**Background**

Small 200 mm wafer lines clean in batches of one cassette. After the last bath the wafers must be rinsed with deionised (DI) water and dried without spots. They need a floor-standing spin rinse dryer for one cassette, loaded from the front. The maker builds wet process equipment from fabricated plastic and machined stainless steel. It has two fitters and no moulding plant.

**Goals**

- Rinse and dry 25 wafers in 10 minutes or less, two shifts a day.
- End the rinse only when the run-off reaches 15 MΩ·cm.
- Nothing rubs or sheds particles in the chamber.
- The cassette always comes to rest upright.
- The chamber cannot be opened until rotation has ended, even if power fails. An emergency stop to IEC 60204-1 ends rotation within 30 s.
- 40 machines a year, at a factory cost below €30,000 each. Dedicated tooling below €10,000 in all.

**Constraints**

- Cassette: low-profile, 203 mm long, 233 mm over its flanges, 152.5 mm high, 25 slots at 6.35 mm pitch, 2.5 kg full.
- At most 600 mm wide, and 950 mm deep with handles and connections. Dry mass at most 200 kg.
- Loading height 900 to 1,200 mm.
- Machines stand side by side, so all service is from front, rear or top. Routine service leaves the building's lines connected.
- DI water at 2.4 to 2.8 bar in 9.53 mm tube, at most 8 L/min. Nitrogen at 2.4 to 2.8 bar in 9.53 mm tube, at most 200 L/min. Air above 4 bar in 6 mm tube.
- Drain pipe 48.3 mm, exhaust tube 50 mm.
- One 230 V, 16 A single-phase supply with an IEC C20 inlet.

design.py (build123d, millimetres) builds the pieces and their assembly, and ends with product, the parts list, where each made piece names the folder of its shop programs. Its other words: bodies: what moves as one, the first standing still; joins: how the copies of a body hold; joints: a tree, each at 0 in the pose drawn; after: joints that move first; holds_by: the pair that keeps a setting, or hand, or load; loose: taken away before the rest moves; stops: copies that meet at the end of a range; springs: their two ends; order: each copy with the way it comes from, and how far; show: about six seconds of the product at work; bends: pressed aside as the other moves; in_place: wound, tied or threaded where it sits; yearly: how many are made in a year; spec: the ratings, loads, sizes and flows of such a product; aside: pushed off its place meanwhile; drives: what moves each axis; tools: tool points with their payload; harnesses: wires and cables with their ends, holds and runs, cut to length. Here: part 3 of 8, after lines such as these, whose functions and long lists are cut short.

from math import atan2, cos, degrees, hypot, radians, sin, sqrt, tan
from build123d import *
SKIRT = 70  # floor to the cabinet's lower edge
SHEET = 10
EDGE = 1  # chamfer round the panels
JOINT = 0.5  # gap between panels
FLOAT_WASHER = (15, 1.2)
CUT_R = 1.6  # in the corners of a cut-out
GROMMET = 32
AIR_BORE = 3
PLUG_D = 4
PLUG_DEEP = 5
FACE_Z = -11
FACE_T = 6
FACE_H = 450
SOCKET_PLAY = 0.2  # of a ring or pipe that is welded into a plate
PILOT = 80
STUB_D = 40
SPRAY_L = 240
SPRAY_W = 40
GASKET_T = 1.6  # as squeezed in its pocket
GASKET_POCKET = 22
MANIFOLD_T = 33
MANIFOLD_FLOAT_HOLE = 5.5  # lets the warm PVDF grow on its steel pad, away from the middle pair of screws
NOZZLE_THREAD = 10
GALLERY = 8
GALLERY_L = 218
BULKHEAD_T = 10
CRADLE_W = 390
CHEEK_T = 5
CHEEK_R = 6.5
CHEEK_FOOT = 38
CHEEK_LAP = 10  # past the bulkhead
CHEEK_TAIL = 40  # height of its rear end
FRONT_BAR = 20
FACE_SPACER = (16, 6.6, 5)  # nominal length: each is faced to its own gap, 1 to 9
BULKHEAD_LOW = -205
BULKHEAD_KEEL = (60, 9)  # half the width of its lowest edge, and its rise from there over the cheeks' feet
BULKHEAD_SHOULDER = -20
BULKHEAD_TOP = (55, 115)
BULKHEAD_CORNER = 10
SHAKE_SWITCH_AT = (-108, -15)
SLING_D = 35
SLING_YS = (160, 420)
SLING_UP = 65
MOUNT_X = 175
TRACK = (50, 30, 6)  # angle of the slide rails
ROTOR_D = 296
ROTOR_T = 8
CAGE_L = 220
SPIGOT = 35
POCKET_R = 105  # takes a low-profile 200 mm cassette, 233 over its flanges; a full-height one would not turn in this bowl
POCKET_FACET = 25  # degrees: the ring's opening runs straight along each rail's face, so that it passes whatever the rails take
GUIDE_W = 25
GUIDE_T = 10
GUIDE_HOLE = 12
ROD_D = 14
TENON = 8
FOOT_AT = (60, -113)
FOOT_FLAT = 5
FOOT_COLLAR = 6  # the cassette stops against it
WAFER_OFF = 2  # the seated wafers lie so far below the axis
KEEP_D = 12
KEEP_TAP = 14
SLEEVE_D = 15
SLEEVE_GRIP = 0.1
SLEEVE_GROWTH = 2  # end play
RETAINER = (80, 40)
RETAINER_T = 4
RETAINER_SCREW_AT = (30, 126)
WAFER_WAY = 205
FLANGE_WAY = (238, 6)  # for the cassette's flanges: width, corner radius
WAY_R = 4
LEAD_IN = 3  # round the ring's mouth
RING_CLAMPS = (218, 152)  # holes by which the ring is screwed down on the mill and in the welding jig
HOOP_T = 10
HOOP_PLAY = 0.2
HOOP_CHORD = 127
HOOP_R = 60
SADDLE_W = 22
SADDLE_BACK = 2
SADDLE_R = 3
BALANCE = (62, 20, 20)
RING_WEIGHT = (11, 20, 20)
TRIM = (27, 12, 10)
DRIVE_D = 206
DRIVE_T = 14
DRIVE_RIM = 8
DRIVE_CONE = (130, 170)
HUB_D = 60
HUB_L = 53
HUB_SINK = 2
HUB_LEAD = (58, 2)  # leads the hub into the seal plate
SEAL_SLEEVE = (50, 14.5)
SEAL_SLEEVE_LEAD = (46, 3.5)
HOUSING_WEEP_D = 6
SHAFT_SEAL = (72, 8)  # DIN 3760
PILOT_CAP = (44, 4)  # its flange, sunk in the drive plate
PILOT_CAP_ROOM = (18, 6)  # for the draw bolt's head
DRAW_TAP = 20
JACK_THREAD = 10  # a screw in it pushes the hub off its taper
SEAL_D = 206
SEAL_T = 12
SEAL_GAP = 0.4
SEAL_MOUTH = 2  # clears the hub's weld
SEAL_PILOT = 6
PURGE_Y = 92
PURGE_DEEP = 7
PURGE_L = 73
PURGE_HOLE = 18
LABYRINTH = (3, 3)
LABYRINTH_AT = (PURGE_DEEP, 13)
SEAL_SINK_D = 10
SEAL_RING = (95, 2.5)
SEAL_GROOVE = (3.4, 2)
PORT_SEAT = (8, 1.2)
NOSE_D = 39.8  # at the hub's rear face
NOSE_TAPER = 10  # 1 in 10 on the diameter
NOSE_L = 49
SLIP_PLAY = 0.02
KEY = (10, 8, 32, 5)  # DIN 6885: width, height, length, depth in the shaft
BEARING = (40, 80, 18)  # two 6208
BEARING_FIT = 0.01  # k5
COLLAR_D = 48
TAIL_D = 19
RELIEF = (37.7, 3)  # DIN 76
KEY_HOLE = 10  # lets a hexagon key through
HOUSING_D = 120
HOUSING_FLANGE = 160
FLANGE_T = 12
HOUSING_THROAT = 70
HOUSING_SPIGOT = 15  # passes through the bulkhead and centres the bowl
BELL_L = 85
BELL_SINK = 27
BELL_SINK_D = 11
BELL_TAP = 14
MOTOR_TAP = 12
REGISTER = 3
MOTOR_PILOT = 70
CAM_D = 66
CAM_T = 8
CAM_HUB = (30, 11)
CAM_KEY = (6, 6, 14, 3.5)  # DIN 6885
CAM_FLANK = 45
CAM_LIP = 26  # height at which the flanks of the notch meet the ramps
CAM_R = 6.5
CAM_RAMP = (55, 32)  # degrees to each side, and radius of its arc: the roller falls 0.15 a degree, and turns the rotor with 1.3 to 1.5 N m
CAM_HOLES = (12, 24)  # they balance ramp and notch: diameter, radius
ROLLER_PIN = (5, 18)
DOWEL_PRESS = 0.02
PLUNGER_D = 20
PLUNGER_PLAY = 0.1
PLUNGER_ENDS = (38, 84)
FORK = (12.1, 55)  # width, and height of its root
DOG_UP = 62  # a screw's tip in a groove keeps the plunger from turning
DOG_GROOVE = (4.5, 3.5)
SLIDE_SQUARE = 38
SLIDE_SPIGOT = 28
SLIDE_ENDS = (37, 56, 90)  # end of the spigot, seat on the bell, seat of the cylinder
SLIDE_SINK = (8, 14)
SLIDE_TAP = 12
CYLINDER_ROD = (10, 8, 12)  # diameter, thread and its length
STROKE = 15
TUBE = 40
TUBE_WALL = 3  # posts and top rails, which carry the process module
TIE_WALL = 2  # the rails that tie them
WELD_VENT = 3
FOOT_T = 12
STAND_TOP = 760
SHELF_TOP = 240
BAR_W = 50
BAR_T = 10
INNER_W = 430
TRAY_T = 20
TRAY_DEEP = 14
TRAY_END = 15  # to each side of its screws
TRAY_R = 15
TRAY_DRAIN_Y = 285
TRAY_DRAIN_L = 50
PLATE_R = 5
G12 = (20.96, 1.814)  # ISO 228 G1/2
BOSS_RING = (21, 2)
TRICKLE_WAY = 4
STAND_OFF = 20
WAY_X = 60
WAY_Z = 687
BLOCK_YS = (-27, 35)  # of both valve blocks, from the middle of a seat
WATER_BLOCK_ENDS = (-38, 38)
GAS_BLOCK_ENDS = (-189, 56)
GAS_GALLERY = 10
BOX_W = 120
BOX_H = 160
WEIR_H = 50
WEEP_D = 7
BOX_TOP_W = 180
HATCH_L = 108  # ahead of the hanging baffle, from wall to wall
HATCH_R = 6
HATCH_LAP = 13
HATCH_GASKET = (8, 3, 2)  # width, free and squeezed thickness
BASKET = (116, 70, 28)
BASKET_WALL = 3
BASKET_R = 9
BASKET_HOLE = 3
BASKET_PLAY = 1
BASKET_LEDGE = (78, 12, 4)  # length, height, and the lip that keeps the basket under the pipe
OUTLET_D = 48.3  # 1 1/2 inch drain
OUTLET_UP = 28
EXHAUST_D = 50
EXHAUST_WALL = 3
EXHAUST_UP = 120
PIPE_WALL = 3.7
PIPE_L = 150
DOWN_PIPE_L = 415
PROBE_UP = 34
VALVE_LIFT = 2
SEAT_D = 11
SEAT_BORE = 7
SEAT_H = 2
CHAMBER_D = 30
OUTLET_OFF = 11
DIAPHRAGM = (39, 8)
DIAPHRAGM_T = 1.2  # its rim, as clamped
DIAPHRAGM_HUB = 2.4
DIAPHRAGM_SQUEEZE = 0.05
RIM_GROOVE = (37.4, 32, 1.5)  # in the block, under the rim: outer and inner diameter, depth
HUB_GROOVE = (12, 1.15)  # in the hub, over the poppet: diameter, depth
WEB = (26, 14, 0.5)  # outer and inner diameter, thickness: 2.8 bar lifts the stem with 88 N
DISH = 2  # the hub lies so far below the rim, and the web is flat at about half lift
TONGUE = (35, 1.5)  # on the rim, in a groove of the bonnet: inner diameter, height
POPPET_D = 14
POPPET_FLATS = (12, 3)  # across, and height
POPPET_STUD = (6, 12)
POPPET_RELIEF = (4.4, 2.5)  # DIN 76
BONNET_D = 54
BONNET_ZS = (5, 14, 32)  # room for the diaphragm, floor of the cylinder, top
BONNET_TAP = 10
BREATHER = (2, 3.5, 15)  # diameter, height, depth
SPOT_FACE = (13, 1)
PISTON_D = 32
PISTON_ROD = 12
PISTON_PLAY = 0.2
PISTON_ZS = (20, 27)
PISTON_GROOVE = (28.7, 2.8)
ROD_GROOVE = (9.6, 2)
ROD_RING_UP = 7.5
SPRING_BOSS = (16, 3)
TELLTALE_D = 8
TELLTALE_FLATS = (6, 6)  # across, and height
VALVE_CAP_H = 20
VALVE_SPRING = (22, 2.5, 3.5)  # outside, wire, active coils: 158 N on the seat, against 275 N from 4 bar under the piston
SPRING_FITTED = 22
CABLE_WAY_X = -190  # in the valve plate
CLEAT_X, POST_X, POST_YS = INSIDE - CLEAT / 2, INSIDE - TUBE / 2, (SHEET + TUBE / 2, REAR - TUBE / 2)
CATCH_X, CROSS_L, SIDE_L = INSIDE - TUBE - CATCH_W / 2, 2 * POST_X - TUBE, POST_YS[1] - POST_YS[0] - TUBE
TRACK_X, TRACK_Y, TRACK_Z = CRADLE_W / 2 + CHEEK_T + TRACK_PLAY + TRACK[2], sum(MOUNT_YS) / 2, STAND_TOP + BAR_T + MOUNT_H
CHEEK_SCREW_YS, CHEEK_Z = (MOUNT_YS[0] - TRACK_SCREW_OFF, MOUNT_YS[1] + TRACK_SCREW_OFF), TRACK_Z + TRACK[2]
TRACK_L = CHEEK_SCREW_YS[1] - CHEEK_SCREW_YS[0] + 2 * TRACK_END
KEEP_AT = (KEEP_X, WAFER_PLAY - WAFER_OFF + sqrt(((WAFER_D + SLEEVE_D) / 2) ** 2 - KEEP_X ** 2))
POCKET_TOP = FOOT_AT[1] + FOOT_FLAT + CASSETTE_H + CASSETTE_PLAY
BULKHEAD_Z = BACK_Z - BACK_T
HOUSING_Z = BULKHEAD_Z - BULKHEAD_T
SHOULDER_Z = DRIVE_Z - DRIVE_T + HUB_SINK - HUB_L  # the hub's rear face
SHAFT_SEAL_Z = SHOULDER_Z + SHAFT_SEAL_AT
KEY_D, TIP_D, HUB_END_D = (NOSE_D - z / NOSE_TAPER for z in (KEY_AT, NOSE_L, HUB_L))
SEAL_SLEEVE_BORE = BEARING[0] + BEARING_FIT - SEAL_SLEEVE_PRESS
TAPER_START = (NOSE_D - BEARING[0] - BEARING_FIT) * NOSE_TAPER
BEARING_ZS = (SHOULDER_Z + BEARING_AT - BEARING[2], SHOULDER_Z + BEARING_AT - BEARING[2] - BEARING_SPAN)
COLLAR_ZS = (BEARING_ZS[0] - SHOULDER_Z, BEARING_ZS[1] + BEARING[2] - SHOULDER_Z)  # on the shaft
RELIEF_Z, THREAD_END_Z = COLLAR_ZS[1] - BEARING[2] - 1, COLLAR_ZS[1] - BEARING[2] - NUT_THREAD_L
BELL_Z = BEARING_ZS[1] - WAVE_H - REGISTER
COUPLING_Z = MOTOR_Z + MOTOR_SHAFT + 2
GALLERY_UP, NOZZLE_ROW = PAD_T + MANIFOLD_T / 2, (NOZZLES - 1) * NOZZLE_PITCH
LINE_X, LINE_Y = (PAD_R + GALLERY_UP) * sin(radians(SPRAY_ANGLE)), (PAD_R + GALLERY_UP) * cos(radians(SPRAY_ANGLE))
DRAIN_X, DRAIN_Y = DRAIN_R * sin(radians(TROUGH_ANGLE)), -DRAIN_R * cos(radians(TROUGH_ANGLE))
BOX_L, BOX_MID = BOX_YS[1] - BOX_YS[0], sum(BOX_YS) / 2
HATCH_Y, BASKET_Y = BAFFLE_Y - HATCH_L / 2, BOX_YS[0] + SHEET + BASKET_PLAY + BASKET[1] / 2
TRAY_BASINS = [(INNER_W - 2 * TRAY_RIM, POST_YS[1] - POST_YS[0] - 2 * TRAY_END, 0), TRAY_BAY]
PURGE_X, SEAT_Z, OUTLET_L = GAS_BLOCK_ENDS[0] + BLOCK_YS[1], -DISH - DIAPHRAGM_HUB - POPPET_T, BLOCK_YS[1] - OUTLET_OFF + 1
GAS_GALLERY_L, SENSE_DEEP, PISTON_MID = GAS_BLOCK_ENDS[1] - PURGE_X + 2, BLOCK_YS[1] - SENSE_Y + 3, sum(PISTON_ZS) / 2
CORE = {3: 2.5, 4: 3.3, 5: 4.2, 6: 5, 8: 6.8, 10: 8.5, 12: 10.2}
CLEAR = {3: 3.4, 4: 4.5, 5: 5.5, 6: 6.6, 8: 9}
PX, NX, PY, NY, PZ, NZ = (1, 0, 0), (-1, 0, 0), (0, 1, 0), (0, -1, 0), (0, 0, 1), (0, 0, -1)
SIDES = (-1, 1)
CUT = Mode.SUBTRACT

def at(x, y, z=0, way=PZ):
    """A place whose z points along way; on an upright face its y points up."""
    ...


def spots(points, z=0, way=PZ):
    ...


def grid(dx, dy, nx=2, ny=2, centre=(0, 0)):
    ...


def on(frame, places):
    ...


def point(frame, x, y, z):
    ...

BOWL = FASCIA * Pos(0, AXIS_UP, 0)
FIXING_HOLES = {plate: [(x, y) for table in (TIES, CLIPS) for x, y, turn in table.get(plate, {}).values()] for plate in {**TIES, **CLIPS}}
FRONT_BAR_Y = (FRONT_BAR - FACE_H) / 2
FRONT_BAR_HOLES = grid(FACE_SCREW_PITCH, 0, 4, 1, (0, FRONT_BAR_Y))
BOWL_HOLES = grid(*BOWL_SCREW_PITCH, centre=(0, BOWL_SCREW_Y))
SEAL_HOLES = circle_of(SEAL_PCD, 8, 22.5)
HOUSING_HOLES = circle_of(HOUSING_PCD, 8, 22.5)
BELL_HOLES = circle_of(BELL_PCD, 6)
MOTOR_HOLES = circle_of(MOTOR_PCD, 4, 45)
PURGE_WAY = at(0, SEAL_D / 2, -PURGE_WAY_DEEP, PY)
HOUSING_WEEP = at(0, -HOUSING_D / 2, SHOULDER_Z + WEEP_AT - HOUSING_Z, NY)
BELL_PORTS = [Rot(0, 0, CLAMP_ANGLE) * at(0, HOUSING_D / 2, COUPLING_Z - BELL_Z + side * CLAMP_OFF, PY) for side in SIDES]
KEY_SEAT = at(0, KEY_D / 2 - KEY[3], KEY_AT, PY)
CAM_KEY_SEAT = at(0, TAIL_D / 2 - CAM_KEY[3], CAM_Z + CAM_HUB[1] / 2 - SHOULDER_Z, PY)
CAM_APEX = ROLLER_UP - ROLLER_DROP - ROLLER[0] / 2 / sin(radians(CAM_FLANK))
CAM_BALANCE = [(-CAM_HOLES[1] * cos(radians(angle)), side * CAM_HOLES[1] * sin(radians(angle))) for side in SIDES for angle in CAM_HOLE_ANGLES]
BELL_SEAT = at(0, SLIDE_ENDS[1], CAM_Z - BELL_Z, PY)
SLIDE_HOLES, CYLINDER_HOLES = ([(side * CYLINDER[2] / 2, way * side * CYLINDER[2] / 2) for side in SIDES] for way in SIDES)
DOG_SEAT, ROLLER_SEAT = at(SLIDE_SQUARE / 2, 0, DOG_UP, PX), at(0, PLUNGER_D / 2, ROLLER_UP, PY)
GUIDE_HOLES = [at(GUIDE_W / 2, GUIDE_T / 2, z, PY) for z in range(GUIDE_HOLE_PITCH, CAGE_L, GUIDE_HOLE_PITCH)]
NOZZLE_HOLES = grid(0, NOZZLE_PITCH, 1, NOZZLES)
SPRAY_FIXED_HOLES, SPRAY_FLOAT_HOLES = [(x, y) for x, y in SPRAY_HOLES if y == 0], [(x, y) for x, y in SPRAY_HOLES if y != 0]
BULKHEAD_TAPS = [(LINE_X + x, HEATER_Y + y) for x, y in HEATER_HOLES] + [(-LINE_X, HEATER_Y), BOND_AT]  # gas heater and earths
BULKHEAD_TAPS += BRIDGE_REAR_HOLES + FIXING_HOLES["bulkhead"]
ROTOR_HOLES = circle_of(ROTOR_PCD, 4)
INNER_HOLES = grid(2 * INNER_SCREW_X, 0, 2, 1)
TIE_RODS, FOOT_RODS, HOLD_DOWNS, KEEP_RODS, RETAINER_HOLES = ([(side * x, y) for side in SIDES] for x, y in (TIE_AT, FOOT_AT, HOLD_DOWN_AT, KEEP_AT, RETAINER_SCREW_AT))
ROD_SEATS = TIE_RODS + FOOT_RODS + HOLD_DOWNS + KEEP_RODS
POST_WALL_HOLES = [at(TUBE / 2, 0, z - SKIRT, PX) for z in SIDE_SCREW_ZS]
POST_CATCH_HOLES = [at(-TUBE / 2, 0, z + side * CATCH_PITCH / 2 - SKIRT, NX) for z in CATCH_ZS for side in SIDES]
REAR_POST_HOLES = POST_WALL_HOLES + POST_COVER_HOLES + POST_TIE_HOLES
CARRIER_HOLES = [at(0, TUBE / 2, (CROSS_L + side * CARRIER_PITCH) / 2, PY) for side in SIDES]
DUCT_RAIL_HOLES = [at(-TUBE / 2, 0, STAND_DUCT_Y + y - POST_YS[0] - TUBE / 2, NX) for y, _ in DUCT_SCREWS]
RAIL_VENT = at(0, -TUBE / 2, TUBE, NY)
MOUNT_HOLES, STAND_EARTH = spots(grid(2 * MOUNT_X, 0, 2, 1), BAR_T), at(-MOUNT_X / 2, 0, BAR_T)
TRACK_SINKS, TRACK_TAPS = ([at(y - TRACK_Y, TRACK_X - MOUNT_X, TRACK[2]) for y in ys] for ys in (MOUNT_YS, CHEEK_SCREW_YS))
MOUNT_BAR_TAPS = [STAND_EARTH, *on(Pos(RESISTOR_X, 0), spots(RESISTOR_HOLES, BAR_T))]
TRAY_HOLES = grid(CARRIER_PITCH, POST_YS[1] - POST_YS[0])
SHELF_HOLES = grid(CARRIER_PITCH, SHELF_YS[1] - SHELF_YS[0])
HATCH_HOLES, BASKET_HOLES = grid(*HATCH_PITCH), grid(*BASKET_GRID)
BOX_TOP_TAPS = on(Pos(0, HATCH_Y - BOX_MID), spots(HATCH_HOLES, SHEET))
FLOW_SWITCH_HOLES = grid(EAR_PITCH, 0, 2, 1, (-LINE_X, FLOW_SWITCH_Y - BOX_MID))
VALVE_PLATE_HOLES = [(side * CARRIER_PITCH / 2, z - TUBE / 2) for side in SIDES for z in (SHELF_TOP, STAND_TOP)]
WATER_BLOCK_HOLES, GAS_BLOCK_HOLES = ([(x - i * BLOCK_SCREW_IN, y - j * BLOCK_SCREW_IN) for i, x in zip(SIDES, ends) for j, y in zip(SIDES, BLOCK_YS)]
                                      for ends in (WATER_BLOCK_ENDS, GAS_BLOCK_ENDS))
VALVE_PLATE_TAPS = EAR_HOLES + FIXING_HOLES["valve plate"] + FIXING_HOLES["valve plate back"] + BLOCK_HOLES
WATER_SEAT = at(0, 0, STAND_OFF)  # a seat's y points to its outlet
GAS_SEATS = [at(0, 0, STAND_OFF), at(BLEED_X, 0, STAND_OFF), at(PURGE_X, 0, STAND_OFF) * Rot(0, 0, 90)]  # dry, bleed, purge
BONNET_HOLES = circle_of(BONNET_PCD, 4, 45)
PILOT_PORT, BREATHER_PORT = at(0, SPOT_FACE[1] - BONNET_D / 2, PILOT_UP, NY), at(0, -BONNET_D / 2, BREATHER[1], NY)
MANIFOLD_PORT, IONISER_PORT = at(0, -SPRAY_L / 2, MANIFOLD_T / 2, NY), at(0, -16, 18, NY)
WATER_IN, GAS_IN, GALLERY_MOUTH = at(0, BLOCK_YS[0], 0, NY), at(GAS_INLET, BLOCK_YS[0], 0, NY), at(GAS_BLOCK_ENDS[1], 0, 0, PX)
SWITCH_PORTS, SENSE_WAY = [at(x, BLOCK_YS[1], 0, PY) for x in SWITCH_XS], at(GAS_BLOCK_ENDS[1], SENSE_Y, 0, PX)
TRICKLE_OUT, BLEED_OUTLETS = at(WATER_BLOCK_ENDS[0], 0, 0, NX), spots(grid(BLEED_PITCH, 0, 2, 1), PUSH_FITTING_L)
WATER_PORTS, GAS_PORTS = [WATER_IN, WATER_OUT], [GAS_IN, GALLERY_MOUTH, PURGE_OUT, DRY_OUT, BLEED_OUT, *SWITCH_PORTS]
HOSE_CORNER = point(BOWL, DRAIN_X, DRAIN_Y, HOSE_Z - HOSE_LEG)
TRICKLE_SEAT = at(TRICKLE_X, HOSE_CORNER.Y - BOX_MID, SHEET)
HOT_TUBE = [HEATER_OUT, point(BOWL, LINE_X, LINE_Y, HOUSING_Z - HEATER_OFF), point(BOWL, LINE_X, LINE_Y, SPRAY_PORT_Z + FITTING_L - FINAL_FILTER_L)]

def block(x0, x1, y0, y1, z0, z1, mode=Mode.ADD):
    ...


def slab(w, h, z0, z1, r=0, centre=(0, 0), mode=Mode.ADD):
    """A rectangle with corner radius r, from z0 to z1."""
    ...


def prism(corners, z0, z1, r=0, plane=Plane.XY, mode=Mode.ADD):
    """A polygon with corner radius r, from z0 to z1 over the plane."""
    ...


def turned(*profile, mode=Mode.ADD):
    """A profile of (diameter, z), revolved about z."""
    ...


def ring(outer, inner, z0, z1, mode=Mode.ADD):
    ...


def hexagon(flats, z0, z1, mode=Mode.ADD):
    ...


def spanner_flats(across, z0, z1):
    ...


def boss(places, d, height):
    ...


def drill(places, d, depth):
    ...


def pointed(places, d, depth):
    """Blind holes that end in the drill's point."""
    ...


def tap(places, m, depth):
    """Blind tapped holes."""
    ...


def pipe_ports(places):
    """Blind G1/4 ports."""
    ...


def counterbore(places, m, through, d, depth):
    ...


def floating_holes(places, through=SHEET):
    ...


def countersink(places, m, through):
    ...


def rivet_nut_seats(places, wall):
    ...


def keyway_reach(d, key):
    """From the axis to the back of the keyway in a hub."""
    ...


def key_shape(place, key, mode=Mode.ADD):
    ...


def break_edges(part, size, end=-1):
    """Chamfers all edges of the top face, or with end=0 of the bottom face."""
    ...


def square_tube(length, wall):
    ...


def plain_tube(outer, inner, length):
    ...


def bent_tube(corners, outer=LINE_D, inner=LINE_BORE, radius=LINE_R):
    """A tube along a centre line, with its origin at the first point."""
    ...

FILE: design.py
def make_spray_manifold():
    with BuildPart() as part:
        slab(SPRAY_W, SPRAY_L, 0, MANIFOLD_T)
        with BuildSketch():
            SlotCenterToCenter(NOZZLE_ROW, GASKET_POCKET, rotation=90)
        extrude(amount=GASKET_T, mode=CUT)
        drill([MANIFOLD_PORT], GALLERY, GALLERY_L)
        pipe_ports([MANIFOLD_PORT])
        drill(spots(NOZZLE_HOLES, 0, NZ), CORE[8], MANIFOLD_T / 2)
        drill(spots(NOZZLE_HOLES, GASKET_T, NZ), 8, NOZZLE_THREAD + 2)
        drill(spots(SPRAY_FIXED_HOLES, MANIFOLD_T), CLEAR[4], MANIFOLD_T)
        drill(spots(SPRAY_FLOAT_HOLES, MANIFOLD_T), MANIFOLD_FLOAT_HOLE, MANIFOLD_T)
    return part.part


def make_seal_plate():
    """Nitrogen enters the first groove round the hub and flows out both ways."""
    bore, end = HUB_D + 2 * SEAL_GAP, -SEAL_T - SEAL_PILOT
    with BuildPart() as part:
        turned((bore + 2 * SEAL_MOUTH, 0), (SEAL_D - 2 * EDGE, 0), (SEAL_D, -EDGE), (SEAL_D, -SEAL_T), (PILOT - 0.1, -SEAL_T), (PILOT - 0.1, end + EDGE),
               (PILOT - 2 * EDGE, end), (bore, end), (bore, -SEAL_MOUTH))
        for deep in LABYRINTH_AT:
            ring(bore + 2 * LABYRINTH[1], bore - 1, -deep - LABYRINTH[0] / 2, LABYRINTH[0] / 2 - deep, CUT)
        mean = sum(SEAL_RING)
        ring(mean + SEAL_GROOVE[0], mean - SEAL_GROOVE[0], -SEAL_T, SEAL_GROOVE[1] - SEAL_T, CUT)
        counterbore(spots(SEAL_HOLES), 5, SEAL_T, SEAL_SINK_D, SEAL_T / 2)
        drill([PURGE_WAY], PLUG_D, PURGE_L)
        drill([at(0, PURGE_Y, -SEAL_T, NZ)], AIR_BORE, SEAL_T - PURGE_DEEP)
        drill([at(0, PURGE_Y, -SEAL_T, NZ)], *PORT_SEAT)
    return part.part


# ================================================================ cradle
def make_bulkhead():
    edge, low = CRADLE_W / 2, BULKHEAD_LOW + BULKHEAD_KEEL[1]
    half = [(BULKHEAD_KEEL[0], BULKHEAD_LOW), (edge - BULKHEAD_CORNER, low), (edge, low + BULKHEAD_CORNER), (edge, BULKHEAD_SHOULDER), BULKHEAD_TOP]
    with BuildPart() as part:
        prism(half + [(-x, y) for x, y in reversed(half)], -BULKHEAD_T, 0)
        drill([at(0, 0)], PILOT, BULKHEAD_T)
        drill([at(DRAIN_X, DRAIN_Y)], STUB_D + 10, BULKHEAD_T)
        drill([at(0, PURGE_Y)], PURGE_HOLE, BULKHEAD_T)
        drill(spots(BOWL_HOLES), CLEAR[6], BULKHEAD_T)
        drill(spots([*HOUSING_HOLES, SHAKE_SWITCH_AT]), 8, BULKHEAD_T)
        drill(spots(BULKHEAD_TAPS), 5, BULKHEAD_T)
    return part.part


def make_right_cheek():
    """The web's inner face is x = 0 and the foot's underside z = 0."""
    front, tail = FACE_Z - FACE_T - FACE_SPACER[2] - 1, TRACK_Y + TRACK_L / 2
    edge = [point(BOWL, 0, y, z) for y, z in ((BULKHEAD_SHOULDER, HOUSING_Z - CHEEK_LAP), (BULKHEAD_SHOULDER, BULKHEAD_Z + CHEEK_LAP),
                                               (FRONT_BAR_Y + FRONT_BAR, front), (-FACE_H / 2, front))]
    with BuildPart() as part:
        with BuildSketch(Plane.XZ) as section:
            Polygon((-CHEEK_FOOT, 0), (CHEEK_T, 0), (CHEEK_T, 250), (0, 250), (0, CHEEK_T), (-CHEEK_FOOT, CHEEK_T), align=None)
            fillet(section.vertices().sort_by_distance((0, CHEEK_T, 0))[0], CHEEK_R)
            fillet(section.vertices().sort_by_distance((CHEEK_T, 0, 0))[0], CHEEK_R + CHEEK_T)
        extrude(amount=tail, dir=PY)
        prism([(edge[-1].Y, 0), (tail, 0), (tail, CHEEK_TAIL), *[(p.Y, p.Z - CHEEK_Z) for p in edge]], -CHEEK_FOOT, CHEEK_T, plane=Plane.YZ, mode=Mode.INTERSECT)
        drill([at(MOUNT_X - CRADLE_W / 2, y, CHEEK_T) for y in CHEEK_SCREW_YS], CLEAR[8], CHEEK_T)
        drill([at(CHEEK_T, y, SLING_UP, PX) for y in SLING_YS], SLING_D, CHEEK_T)
        drill([at(CHEEK_T, y, z, PX) for y, z in FIXING_HOLES["right cheek"]], 5, CHEEK_T)
    return part.part


def make_left_cheek():
    with BuildPart() as part:
        mirror(make_right_cheek(), Plane.YZ)
    return part.part


def make_front_bar():
    """Its holes are spotted through the face plate, with the bowl on its spigot."""
    with BuildPart() as part:
        slab(CRADLE_W, FRONT_BAR, -FRONT_BAR, 0)
        drill(on(Pos(0, -FRONT_BAR_Y), spots(FRONT_BAR_HOLES)), 6, FRONT_BAR)
    return part.part


def make_face_spacer():
    """Takes up the welded lengths of bowl and cradle. Its gap is measured with the bowl screwed tight on the bulkhead."""
    return plain_tube(*FACE_SPACER)


def make_slide_rail():
    """Its heel lies along x. It is screwed onto two shock mounts, and carries and guides one cheek.
    With fascia and rear cover off, its lines undone and four screws out, the process module slides forward onto a lift trolley."""
    wide, high, t = TRACK
    with BuildPart() as part:
        prism([(0, 0), (wide, 0), (wide, t), (t, t), (t, high), (0, high)], -TRACK_L / 2, TRACK_L / 2, plane=Plane.YZ)
        countersink(TRACK_SINKS, 8, t)
        drill(TRACK_TAPS, 8, t)
    return part.part


# ================================================================ rotor
def make_rotor_plate():
    with BuildPart() as part:
        ring(ROTOR_D, SPIGOT, -ROTOR_T, 0)
        break_edges(part, 0.5)
        drill(spots(ROTOR_HOLES), CLEAR[6], ROTOR_T)
        drill(spots(INNER_HOLES), CLEAR[4], ROTOR_T)
        drill(spots(ROD_SEATS), TENON + 0.1, ROTOR_T)
    return part.part


def make_rotor_ring():
    reach, turns = POCKET_R / cos(radians(POCKET_FACET / 2)), [radians(middle + (k + 0.5) * POCKET_FACET) for middle in (0, 180) for k in range(-4, 4)]
    with BuildPart() as part:
        with BuildSketch():
            Circle(ROTOR_D / 2)
            Polygon(*[(reach * cos(turn), reach * sin(turn)) for turn in turns], align=None, mode=CUT)
            RectangleRounded(2 * (FOOT_AT[0] + WAY_R), -FOOT_AT[1] - FOOT_FLAT, WAY_R, align=(Align.CENTER, Align.MAX), mode=CUT)  # the cassette's feet
            with Locations((0, GUIDE_T / 2)):
                RectangleRounded(FLANGE_WAY[0], POCKET_TOP - GUIDE_T / 2, FLANGE_WAY[1], align=(Align.CENTER, Align.MIN), mode=CUT)
            RectangleRounded(2 * KEEP_AT[0] + SADDLE_W, KEEP_AT[1] + SADDLE_W / 2, WAY_R, align=(Align.CENTER, Align.MIN), mode=CUT)  # the sleeves
        extrude(amount=ROTOR_T)
        chamfer(part.faces().sort_by(Axis.Z)[-1].inner_wires()[0].edges(), LEAD_IN)
        drill(spots(TIE_RODS, ROTOR_T), TENON + 0.1, ROTOR_T)
        drill(spots(RETAINER_HOLES, ROTOR_T), 6, ROTOR_T)
        drill(spots(grid(*RING_CLAMPS), ROTOR_T), CLEAR[6], ROTOR_T)
    return part.part


def make_rotor_hoop():
    """Girds the guide bars, and backs each rod with a saddle against its bowing out at speed."""
    bore = POCKET_R + GUIDE_W + HOOP_PLAY
    with BuildPart() as part:
        with BuildSketch(mode=Mode.PRIVATE) as opening:
            Circle(bore)
            with Locations(*[Pos(x, y) * Rot(0, 0, degrees(atan2(y, x))) * Pos(SADDLE_BACK, 0) for x, y in TIE_RODS + HOLD_DOWNS + KEEP_RODS]):
                Rectangle(bore, SADDLE_W, align=(Align.MIN, Align.CENTER), mode=CUT)
            fillet(opening.vertices().group_by(lambda v: round(hypot(v.X, v.Y)))[-1], SADDLE_R)
            split(bisect_by=Plane.ZX.offset(-HOOP_CHORD))
            fillet(opening.vertices().group_by(Axis.Y)[0], HOOP_R)
        with BuildSketch():
            Circle(ROTOR_D / 2)
            add(opening.sketch, mode=CUT)
            for rods, d in ((TIE_RODS + FOOT_RODS + HOLD_DOWNS, ROD_D + 2 * HOOP_PLAY), (KEEP_RODS, SLEEVE_D)):
                with Locations(*rods):
                    Circle(d / 2, mode=CUT)
        extrude(amount=HOOP_T)
    return part.part


def make_guide_bar():
    with BuildPart() as part:
        block(0, GUIDE_W, -GUIDE_T / 2, GUIDE_T / 2, 0, CAGE_L)
        drill(GUIDE_HOLES, GUIDE_HOLE, GUIDE_T)  # water runs off through these
    return part.part


def make_tie_rod():
    with BuildPart() as part:
        ring(ROD_D, 0, 0, CAGE_L)
        ring(TENON, 0, 1 - ROTOR_T, CAGE_L + ROTOR_T - 1)
        break_edges(part, 0.5)
        break_edges(part, 0.5, 0)
    return part.part


def make_balance_weight():
    """With the retaining rods and the ring weight it balances the full cassette in two planes."""
    with BuildPart() as part:
        slab(BALANCE[0], BALANCE[1], 0, BALANCE[2])
    return part.part


def make_ring_weight():
    with BuildPart() as part:
        slab(RING_WEIGHT[0], RING_WEIGHT[1], -RING_WEIGHT[2], 0)
    return part.part


def make_foot_rod():
    with BuildPart() as part:
        ring(ROD_D, 0, 0, CAGE_L)
        ring(TENON, 0, 1 - ROTOR_T, 0)
        break_edges(part, 0.5, 0)
        block(-ROD_D, ROD_D, FOOT_FLAT, ROD_D, FOOT_COLLAR, CAGE_L, CUT)  # the cassette slides on this flat
    return part.part


def make_retaining_rod():
    """Welded into the plate from behind, and screwed to the retainer; its sleeve beds in a saddle of the hoop."""
    with BuildPart() as part:
        ring(KEEP_D, 0, 0, CAGE_L + ROTOR_T)
        ring(TENON, 0, 1 - ROTOR_T, 0)
        break_edges(part, 0.5, 0)
        break_edges(part, 0.5)
        tap([at(0, 0, CAGE_L + ROTOR_T)], 6, KEEP_TAP)
    return part.part


def make_rod_sleeve():
    """Pushed on hot, it shrinks tight onto its rod and leaves no crevice."""
    return plain_tube(SLEEVE_D, KEEP_D - SLEEVE_GRIP, CAGE_L + ROTOR_T - SLEEVE_GROWTH)


def make_rod_retainer():
    with BuildPart() as part:
        slab(*RETAINER, 0, RETAINER_T, 5, (0, (KEEP_AT[1] + RETAINER_SCREW_AT[1]) / 2))
        drill([at(0, -WAFER_OFF, RETAINER_T)], WAFER_WAY, RETAINER_T)  # the wafers pass under it
        drill(spots(KEEP_RODS + RETAINER_HOLES, RETAINER_T), CLEAR[6], RETAINER_T)
    return part.part


def make_trim_weight():
    with BuildPart() as part:
        slab(TRIM[0], TRIM[1], 0, TRIM[2])
    return part.part


# ================================================================ spindle
def make_drive_plate():
    recess, deep = PILOT_CAP
    with BuildPart() as part:
        turned((JACK_THREAD, -deep), (recess, -deep), (recess, 0), (DRIVE_D, 0), (DRIVE_D, -DRIVE_RIM), (DRIVE_CONE[1], -DRIVE_RIM), (DRIVE_CONE[0], -DRIVE_T),
               (HUB_D + 0.1, -DRIVE_T), (HUB_D + 0.1, HUB_SINK - DRIVE_T), (JACK_THREAD, HUB_SINK - DRIVE_T))
        drill(spots(ROTOR_HOLES), 6, DRIVE_T)
        drill(spots(INNER_HOLES), 4, DRIVE_T)
    return part.part


def make_pilot_cap():
    """Centres the rotor, which clamps it by its flange, and seals the draw bolt in."""
    pilot, flange, back, (room, high) = SPIGOT - SLIP_PLAY, PILOT_CAP[0] - SLIP_PLAY, -PILOT_CAP[1], PILOT_CAP_ROOM
    groove, floor = BOSS_RING[0] + 2.1 * BOSS_RING[1], back + 0.8 * BOSS_RING[1]
    with BuildPart() as part:
        turned((0, ROTOR_T), (pilot - 1, ROTOR_T), (pilot, ROTOR_T - 0.5), (pilot, 0), (flange, 0), (flange, back + 0.5), (flange - 1, back), (groove, back), (groove, floor),
               (room, floor), (room, high), (0, high))
    return part.part


def make_hub():
    with BuildPart() as part:
        turned((NOSE_D, 0), (HUB_LEAD[0], 0), (HUB_D, HUB_LEAD[1]), (HUB_D, HUB_L), (HUB_END_D, HUB_L))
        block(0, keyway_reach(KEY_D, KEY), -KEY[0] / 2, KEY[0] / 2, 0, HUB_L, CUT)
    return part.part


def make_seal_sleeve():
    """The hardened and ground track of the shaft seal. It goes in with the shaft from the rear, the way the lip points, and stays there when the hub is drawn."""
    (d, length), (nose, lead) = SEAL_SLEEVE, SEAL_SLEEVE_LEAD
    with BuildPart() as part:
        turned((SEAL_SLEEVE_BORE + 1, 0), (d, 0), (d, length - lead), (nose, length), (SEAL_SLEEVE_BORE, length), (SEAL_SLEEVE_BORE, 1))
    return part.part


def make_shaft():
    """z = 0 is the hub's rear face. The draw bolt pulls the hub tight on the tapered nose, and the key sets it in line with the stop cam."""
    seat, tail, end = BEARING[0] + BEARING_FIT, TAIL_D - SLIP_PLAY, COUPLING_Z + 2 - SHOULDER_Z
    (front, rear), relief, thread = COLLAR_ZS, RELIEF_Z, THREAD_END_Z
    with BuildPart() as part:
        turned((0, NOSE_L), (TIP_D - 2, NOSE_L), (TIP_D + 1 / NOSE_TAPER, NOSE_L - 1), (seat, TAPER_START), (seat, front), (COLLAR_D, front), (COLLAR_D, rear), (seat, rear),
               (seat, relief + RELIEF[1]), (RELIEF[0], relief + RELIEF[1]), (RELIEF[0], relief), (BEARING[0], relief), (BEARING[0], thread + 1), (BEARING[0] - 2, thread),
               (tail, thread), (tail, end + 1), (tail - 2, end), (0, end))
        key_shape(KEY_SEAT, KEY, CUT)
        key_shape(CAM_KEY_SEAT, CAM_KEY, CUT)
        tap([at(0, 0, NOSE_L)], 8, DRAW_TAP)
    return part.part


def make_bearing_housing():
    """The wave spring behind the rear bearing pushes the front one against the shoulder."""
    seat, end, pilot = BEARING_ZS[0] + BEARING[2] - HOUSING_Z, BELL_Z - HOUSING_Z, PILOT - 0.04
    with BuildPart() as part:
        turned((HOUSING_THROAT, HOUSING_SPIGOT), (pilot - 2, HOUSING_SPIGOT), (pilot, HOUSING_SPIGOT - 1), (pilot, 0), (HOUSING_FLANGE, 0), (HOUSING_FLANGE, -FLANGE_T),
               (HOUSING_D, -FLANGE_T), (HOUSING_D, end), (BEARING[1] + 1, end), (BEARING[1], end + 1), (BEARING[1], seat), (HOUSING_THROAT, seat))
        ring(SHAFT_SEAL[0], 0, SHAFT_SEAL_Z - HOUSING_Z, HOUSING_SPIGOT, CUT)
        turned((0, HOUSING_SPIGOT), (SHAFT_SEAL[0] + 1, HOUSING_SPIGOT), (SHAFT_SEAL[0], HOUSING_SPIGOT - 2), (0, HOUSING_SPIGOT - 2), mode=CUT)
        drill(spots(HOUSING_HOLES), CLEAR[8], FLANGE_T)
        tap(spots(BELL_HOLES, end, NZ), 6, BELL_TAP)
        drill([HOUSING_WEEP], HOUSING_WEEP_D, HOUSING_D / 2)  # at the lowest point before the shaft seal
    return part.part


def make_motor_bell():
    spigot = BEARING[1] - 0.04
    with BuildPart() as part:
        turned((MOTOR_PILOT, REGISTER), (spigot - 1, REGISTER), (spigot, REGISTER - 0.5), (spigot, 0), (HOUSING_D, 0), (HOUSING_D, -BELL_L), (MOTOR_PILOT, -BELL_L))
        counterbore(spots(BELL_HOLES, -BELL_L, NZ), 6, BELL_L, BELL_SINK_D, BELL_SINK)
        tap(spots(MOTOR_HOLES, -BELL_L, NZ), 5, MOTOR_TAP)
        # for the key to the coupling's clamp screws
        drill(BELL_PORTS, KEY_HOLE, HOUSING_D / 2)
        # seat of the stop positioner
        block(-HOUSING_D / 2, HOUSING_D / 2, SLIDE_ENDS[1], HOUSING_D / 2, -BELL_L, 0, CUT)
        drill([BELL_SEAT], SLIDE_SPIGOT, SLIDE_ENDS[1])
        tap(on(BELL_SEAT, spots(SLIDE_HOLES)), 4, SLIDE_TAP)
    return part.part

# ================================================================ stop positioner: it turns the rotor upright once the drive has stopped it, and holds it there
def make_stop_cam():
    """z = 0 is the middle of the disc. Two ramps of even slope lead the roller into the notch, where it comes to rest on both flanks."""
    front, (reach, arc) = CAM_T / 2 + CAM_HUB[1], CAM_RAMP
    lips = [(CAM_LIP, side * (CAM_LIP - CAM_APEX) * tan(radians(CAM_FLANK))) for side in SIDES]
    crests = [(CAM_D / 2 * cos(radians(reach)), side * CAM_D / 2 * sin(radians(reach))) for side in SIDES]
    with BuildPart() as part:
        with BuildSketch() as outline:
            with BuildLine():
                Polyline(lips[0], (CAM_APEX, 0), lips[1])
                RadiusArc(crests[1], lips[1], arc)
                ThreePointArc(crests[1], (-CAM_D / 2, 0), crests[0])
                RadiusArc(lips[0], crests[0], arc)
            make_face()
            fillet(outline.vertices(), CAM_R)
        extrude(amount=CAM_T / 2, both=True)
        ring(CAM_HUB[0], 0, 0, front)
        turned((0, -CAM_T / 2), (TAIL_D, -CAM_T / 2), (TAIL_D, front - 0.5), (TAIL_D + 1, front), (0, front), mode=CUT)
        block(0, keyway_reach(TAIL_D, CAM_KEY), -CAM_KEY[0] / 2, CAM_KEY[0] / 2, -CAM_T / 2, front, CUT)
        drill(spots(CAM_BALANCE, CAM_T / 2), CAM_HOLES[0], CAM_T)
    return part.part


def make_plunger():
    d, (low, high) = PLUNGER_D - PLUNGER_PLAY, PLUNGER_ENDS
    with BuildPart() as part:
        turned((0, low), (d - 2, low), (d, low + 1), (d, high - 1), (d - 2, high), (0, high))
        block(-d, d, -FORK[0] / 2, FORK[0] / 2, low, FORK[1], CUT)
        drill([ROLLER_SEAT], ROLLER_PIN[0] - DOWEL_PRESS, PLUNGER_D)
        tap([at(0, 0, high)], CYLINDER_ROD[1], CYLINDER_ROD[2] + 2)
        with BuildSketch(Plane(at(PLUNGER_D / 2 - DOG_GROOVE[1], 0, DOG_UP + STROKE / 2, PX))):
            SlotCenterToCenter(STROKE, DOG_GROOVE[0], rotation=90)
        extrude(amount=DOG_GROOVE[1], mode=CUT)
    return part.part


def make_plunger_guide():
    tip, seat, top = SLIDE_ENDS
    spigot = SLIDE_SPIGOT - PLUNGER_PLAY
    with BuildPart() as part:
        slab(SLIDE_SQUARE, SLIDE_SQUARE, seat, top, 3)
        turned((0, tip), (spigot - 2, tip), (spigot, tip + 1), (spigot, seat), (0, seat))
        drill([at(0, 0, top)], PLUNGER_D, top - tip)
        break_edges(part, 0.5)
        counterbore(spots(SLIDE_HOLES, top), 4, top - seat, *SLIDE_SINK)
        tap(spots(CYLINDER_HOLES, top), 4, SLIDE_TAP)
        drill([DOG_SEAT], 4, SLIDE_SQUARE / 2)
    return part.part


# ================================================================ stand
def stand_tube(length, nuts=(), holes=(), d=WELD_VENT, wall=TUBE_WALL):
    """Each has a hole, which vents it while it is welded shut. A post is drawn for the right; turned end for end it is the left-hand one."""
    with BuildPart() as part:
        square_tube(length, wall)
        if nuts:
            rivet_nut_seats(nuts, wall)
        if holes:
            drill(holes, d, wall)
    return part.part


def make_front_post():
    return stand_tube(STAND_TOP - SKIRT, POST_WALL_HOLES, POST_CATCH_HOLES, 3)


def make_rear_post():
    return stand_tube(STAND_TOP - SKIRT, REAR_POST_HOLES)


def make_side_rail():
    return stand_tube(SIDE_L, holes=[RAIL_VENT], wall=TIE_WALL)


def make_top_rail():
    return stand_tube(SIDE_L, holes=[RAIL_VENT])


def make_duct_rail():
    return stand_tube(SIDE_L, DUCT_RAIL_HOLES)


def make_cross_rail():
    return stand_tube(CROSS_L, holes=[RAIL_VENT], wall=TIE_WALL)


def make_carrier_rail():
    return stand_tube(CROSS_L, CARRIER_HOLES, wall=TIE_WALL)


def make_foot_plate():
    """Stands out round its post, so that the panels rest on it."""
    with BuildPart() as part:
        slab(TUBE + 2 * SHEET, TUBE + 2 * SHEET, -FOOT_T, 0)
        drill([at(0, 0)], 12, FOOT_T)
    return part.part


def make_mount_bar():
    with BuildPart() as part:
        slab(2 * POST_X + TUBE / 2, BAR_W, 0, BAR_T)
        drill(MOUNT_HOLES, 8, BAR_T)
        drill(MOUNT_BAR_TAPS, 5, BAR_T)
    return part.part


def make_drip_tray():
    with BuildPart() as part:
        slab(INNER_W, POST_YS[1] - POST_YS[0] + 2 * TRAY_END, 0, TRAY_T, PLATE_R)
        for w, length, y in TRAY_BASINS:
            slab(w, length, TRAY_T - TRAY_DEEP, TRAY_T, TRAY_R, (0, y), CUT)
        drill([at(0, TRAY_DRAIN_Y, TRAY_T)], STUB_D + SOCKET_PLAY, TRAY_T)
        floating_holes(spots(TRAY_HOLES, TRAY_T), TRAY_T)
    return part.part


def make_tray_drain():
    """Takes a hose to the building's floor drain."""
    return plain_tube(STUB_D, STUB_D - 2 * PIPE_WALL, TRAY_DRAIN_L)


# ================================================================ valve plate and drain box
def make_valve_plate():
    low = SHELF_TOP - TUBE
    with BuildPart() as part:
        block(-INNER_W / 2, INNER_W / 2, 0, STAND_TOP - low, -SHEET, 0)
        with Locations((0, -low)):
            floating_holes(spots(VALVE_PLATE_HOLES))
            drill(spots(VALVE_PLATE_TAPS), 5, SHEET)
            drill([at(x, WAY_Z) for x in (CABLE_WAY_X, -LINE_X, -WAY_X, WAY_X, LINE_X)], GROMMET, SHEET)  # cables and tubes pass here
    return part.part


def make_hot_gas_pipe():
    return bent_tube(HOT_TUBE)


def make_box_floor():
    with BuildPart() as part:
        slab(INNER_W, BOX_L + 2 * SHEET, -SHEET, 0, PLATE_R)
        floating_holes(spots(SHELF_HOLES))
        drill(spots(FLOW_SWITCH_HOLES), 5, SHEET)
    return part.part


def make_box_ramp():
    """The box's inner floor. It falls to the rear, and ends above the outlet's invert."""
    with BuildPart() as part:
        block(-BOX_W / 2, BOX_W / 2, 2 * SHEET + JOINT / 2 - BOX_L, 0, 0, SHEET)
    return part.part


def make_box_side():
    with BuildPart() as part:
        block(-BOX_L / 2, BOX_L / 2, 0, BOX_H, -SHEET, 0)
    return part.part


def make_box_front():
    with BuildPart() as part:
        block(-BOX_W / 2, BOX_W / 2, 0, BOX_H, -SHEET, 0)
        drill([at(0, PROBE_UP)], G12[0], SHEET)
    return part.part


def make_box_rear():
    with BuildPart() as part:
        block(-BOX_W / 2, BOX_W / 2, 0, BOX_H, -SHEET, 0)
        drill([at(0, OUTLET_UP)], OUTLET_D + SOCKET_PLAY, SHEET)
        drill([at(0, EXHAUST_UP)], EXHAUST_D + SOCKET_PLAY, SHEET)
    return part.part


def make_box_baffle():
    """One stands on the floor and keeps the probe under water during a rinse; one hangs from the top and stops mist."""
    with BuildPart() as part:
        block(-BOX_W / 2, BOX_W / 2, 0, WEIR_H, -SHEET, 0)
        drill([at(0, 0)], WEEP_D, SHEET)  # lets the last water out
    return part.part


def make_box_lid():
    """Its hatch lets a hand reach the basket, the cell and both sides of the weir."""
    with BuildPart() as part:
        slab(BOX_TOP_W, BOX_L, 0, SHEET, PLATE_R)
        slab(BOX_W, HATCH_L, 0, SHEET, HATCH_R, (0, HATCH_Y - BOX_MID), CUT)
        drill([at(0, HOSE_CORNER.Y - BOX_MID, SHEET)], STUB_D + SOCKET_PLAY, SHEET)
        drill([TRICKLE_SEAT, *BOX_TOP_TAPS], 5, SHEET)
    return part.part


def make_hatch_cover():
    rim = HATCH_GASKET[0] + JOINT
    with BuildPart() as part:
        slab(BOX_TOP_W, HATCH_L + 2 * HATCH_LAP, 0, SHEET, PLATE_R)
        slab(BOX_W + 2 * rim, HATCH_L + 2 * rim, 0, HATCH_GASKET[2], HATCH_R + rim, mode=CUT)
        drill(spots(HATCH_HOLES, SHEET), CLEAR[5], SHEET)
    return part.part


def make_hatch_gasket():
    """Closed-cell EPDM foam."""
    wide, free, _ = HATCH_GASKET
    with BuildPart() as part:
        slab(BOX_W + 2 * wide, HATCH_L + 2 * wide, 0, free, HATCH_R + wide)
        slab(BOX_W, HATCH_L, 0, free, HATCH_R, mode=CUT)
    return part.part


def make_chip_basket():
    """Catches the shards of a broken wafer under the down pipe. It is lifted over the ledges' lips, drawn back and taken up through the hatch."""
    w, length, high = BASKET
    with BuildPart() as part:
        slab(w, length, 0, high, BASKET_R)
        slab(w - 2 * BASKET_WALL, length - 2 * BASKET_WALL, BASKET_WALL, high, BASKET_R - BASKET_WALL, mode=CUT)
        drill(spots(BASKET_HOLES, BASKET_WALL), BASKET_HOLE, BASKET_WALL)
    return part.part


def make_basket_ledge():
    """x runs to the rear from the box's front wall, and the basket lies on y = 0."""
    (length, high, lip), bed = BASKET_LEDGE, BASKET[1] + 2 * BASKET_PLAY + CUT_R
    with BuildPart() as part:
        prism([(0, -high), (length, -high), (length, lip), (bed, lip), (bed, 0), (0, 0)], -SHEET / 2, SHEET / 2, CUT_R)
    return part.part


def make_down_pipe():
    return plain_tube(STUB_D, STUB_D - 2 * PIPE_WALL, DOWN_PIPE_L)


def make_drain_pipe():
    return plain_tube(OUTLET_D, OUTLET_D - 2 * PIPE_WALL, PIPE_L)


def make_exhaust_pipe():
    return plain_tube(EXHAUST_D, EXHAUST_D - 2 * EXHAUST_WALL, PIPE_L)


# ================================================================ diaphragm valves: a spring shuts each, and pilot air opens it
def valve_seat(seat):
    """The medium comes up through the seat, and leaves the chamber beside it for the outlet."""
    drill([seat], DIAPHRAGM[0], DIAPHRAGM_T)
    with BuildSketch(Plane(seat).offset(-DIAPHRAGM_T)) as groove:
        Circle(RIM_GROOVE[0] / 2)
        Circle(RIM_GROOVE[1] / 2, mode=CUT)
    extrude(groove.sketch, -RIM_GROOVE[2], mode=CUT)
    drill([seat], CHAMBER_D, SEAT_H - SEAT_Z)
    boss([seat * Pos(0, 0, SEAT_Z - SEAT_H)], SEAT_D, SEAT_H)
    pointed([seat, seat * Pos(0, OUTLET_OFF)], SEAT_BORE, STAND_OFF)
    pointed([seat * at(0, BLOCK_YS[1], -STAND_OFF, PY)], GALLERY, OUTLET_L)
    tap(on(seat, spots(BONNET_HOLES)), 4, BONNET_TAP)


def make_water_block():
    with BuildPart() as part:
        block(*WATER_BLOCK_ENDS, *BLOCK_YS, -STAND_OFF, STAND_OFF)
        valve_seat(WATER_SEAT)
        pointed([WATER_IN], GALLERY, 1 - BLOCK_YS[0])
        pointed([TRICKLE_OUT], TRICKLE_WAY, -WATER_BLOCK_ENDS[0])  # from under the seat, so that the supply never stands still
        pipe_ports([*WATER_PORTS, TRICKLE_OUT])
        drill(spots(WATER_BLOCK_HOLES, STAND_OFF), CLEAR[5], 2 * STAND_OFF)
    return part.part


def make_gas_block():
    with BuildPart() as part:
        block(*GAS_BLOCK_ENDS, *BLOCK_YS, -STAND_OFF, STAND_OFF)
        for seat in GAS_SEATS:
            valve_seat(seat)
        drill([GALLERY_MOUTH], GAS_GALLERY, GAS_GALLERY_L)
        pointed([GAS_IN], GALLERY, -BLOCK_YS[0])
        pointed(SWITCH_PORTS[:1], SEAT_BORE, BLOCK_YS[1])
        pointed(SWITCH_PORTS[1:], SEAT_BORE, SENSE_DEEP)
        drill([SENSE_WAY], PLUG_D, GAS_BLOCK_ENDS[1])
        pipe_ports(GAS_PORTS)
        drill(spots(GAS_BLOCK_HOLES, STAND_OFF), CLEAR[5], 2 * STAND_OFF)
    return part.part


def make_gas_block_plug():
    return plain_tube(PLUG_D, 0, PLUG_DEEP)


def make_diaphragm():
    """A thin dished web between a stiff hub and a tongued rim, which each seal on an O-ring. The bonnet backs it as far in as the web."""
    (d, hole), (outer, inner, web), (tongue, high), t = DIAPHRAGM, WEB, TONGUE, DIAPHRAGM_T + DIAPHRAGM_SQUEEZE
    low = -DISH - DIAPHRAGM_HUB
    with BuildPart() as part:
        turned((hole, -DISH), (inner, -DISH), (outer, web - t), (outer, 0), (tongue, 0), (tongue, high), (d, high), (d, -t), (outer, -t), (inner, -DISH - web),
               (inner, low), (hole, low))
        drill([at(0, 0, low, NZ)], *HUB_GROOVE)
    return part.part


def make_poppet():
    """It is screwed home by its flats with 0.15 N m, until its collar meets the piston at z = 0. Only the hub's O-ring is squeezed, and that keeps the thread loaded."""
    (m, length), (neck, relief), face = POPPET_STUD, POPPET_RELIEF, SEAT_Z + DISH
    with BuildPart() as part:
        turned((0, face), (POPPET_D, face), (POPPET_D, -DIAPHRAGM_HUB), (DIAPHRAGM[1], -DIAPHRAGM_HUB), (DIAPHRAGM[1], 0), (neck, 0), (neck, relief), (m, relief),
               (m, length - 0.6), (m - 1.2, length), (0, length))
        spanner_flats(POPPET_FLATS[0], face, face + POPPET_FLATS[1])
    return part.part


def make_bonnet():
    room, floor, top = BONNET_ZS
    with BuildPart() as part:
        turned((WEB[0], 0), (BONNET_D, 0), (BONNET_D, top), (PISTON_D + 1, top), (PISTON_D, top - 1.5), (PISTON_D, floor), (PISTON_ROD + 1, floor), (PISTON_ROD, floor - 1.5),
               (PISTON_ROD, room), (WEB[0], room))
        ring(DIAPHRAGM[0], TONGUE[0], 0, TONGUE[1], CUT)
        drill(spots(BONNET_HOLES, top), CLEAR[4], top)
        drill([PILOT_PORT * Pos(0, 0, SPOT_FACE[1])], *SPOT_FACE)
        drill([PILOT_PORT], 5, BONNET_D / 4)
        drill([BREATHER_PORT], BREATHER[0], BREATHER[2])  # it also shows a torn diaphragm
    return part.part


def make_valve_piston():
    """When the valve is open, its tip stands out of the cap. A spanner holds it there while the poppet is screwed in."""
    rod, d, (low, high), tip = PISTON_ROD - PISTON_PLAY, PISTON_D - PISTON_PLAY, PISTON_ZS, BONNET_ZS[2] + VALVE_CAP_H
    with BuildPart() as part:
        turned((0, -DISH), (rod - 1, -DISH), (rod, 0.5 - DISH), (rod, low), (d, low), (d, high), (SPRING_BOSS[0], high), (SPRING_BOSS[0], high + SPRING_BOSS[1]),
               (TELLTALE_D, high + SPRING_BOSS[1]), (TELLTALE_D, tip - 0.5), (TELLTALE_D - 1, tip), (0, tip))
        spanner_flats(TELLTALE_FLATS[0], tip - TELLTALE_FLATS[1], tip)
        for (root, wide), z in ((ROD_GROOVE, ROD_RING_UP), (PISTON_GROOVE, PISTON_MID)):
            ring(PISTON_D, root, z - wide / 2, z + wide / 2, CUT)
        tap([at(0, 0, -DISH, NZ)], POPPET_STUD[0], POPPET_STUD[1] + 2)
    return part.part


def make_valve_spring():
    return plain_tube(VALVE_SPRING[0], VALVE_SPRING[0] - 2 * VALVE_SPRING[1], SPRING_FITTED)


def make_valve_cap():
    """Its spigot centres it in the bonnet and stops the piston."""
    spigot, pocket, hole = PISTON_D - PISTON_PLAY, VALVE_SPRING[0] + 1, TELLTALE_D + 1
    stop, seat, floor, top = PISTON_ZS[1] + VALVE_LIFT, BONNET_ZS[2], PISTON_ZS[1] + SPRING_FITTED, BONNET_ZS[2] + VALVE_CAP_H
    with BuildPart() as part:
        turned((pocket, stop), (spigot - 1, stop), (spigot, stop + 0.5), (spigot, seat), (BONNET_D, seat), (BONNET_D, top), (hole, top), (hole, floor), (pocket, floor))
        drill(spots(BONNET_HOLES, top), CLEAR[4], VALVE_CAP_H)
    return part.part


# ================================================================ standard parts
def shank(m, length, top=0):
    turned((0, top), (m, top), (m, 0.12 * m - length), (0.76 * m, -length), (0, -length))


def make_pan_screw(m, length):
    d, h = {3: (5.6, 2.4), 4: (8, 3.1), 5: (9.5, 3.7)}[m]
    with BuildPart() as part:
        ring(d, 0, 0, h)
        fillet(part.edges().group_by(Axis.Z)[-1], 0.58 * h)
        for plane in (Plane.XZ, Plane.YZ):  # cross recess
            prism([(-0.5 * m, h), (-0.12 * m, 0.35 * h), (0.12 * m, 0.35 * h), (0.5 * m, h)], -0.1 * m, 0.1 * m, plane=plane, mode=CUT)
        shank(m, length)
    return part.part


def make_cap_screw(m, length):
    d, key = {4: (7, 3), 5: (8.5, 4), 6: (10, 5), 8: (13, 6)}[m]
    with BuildPart() as part:
        turned((0, 0), (d, 0), (d, 0.9 * m), (0.9 * d, m), (0, m))
        hexagon(key, 0.45 * m, m, CUT)
        shank(m, length)
    return part.part


def make_flat_screw(m, length):
    with BuildPart() as part:
        turned((0, 0), (2.24 * m, 0), (m, -0.62 * m), (0, -0.62 * m))
        shank(m, length, -0.62 * m)
        hexagon({3: 2, 6: 4, 8: 5}[m], -0.44 * m, 0, CUT)
    return part.part


def make_hexagon_screw(m, length, flats, height):
    with BuildPart() as part:
        hexagon(flats, 0, height)
        shank(m, length)
    return part.part


def make_washer_screw():
    """A pan head screw M5 x 16 with its captive washer, whose underside is z = 0."""
    d, t = FLOAT_WASHER
    with BuildPart() as part:
        with Locations((0, 0, t)):
            add(make_pan_screw(5, 16))
        ring(d, 0, 0, t)
    return part.part
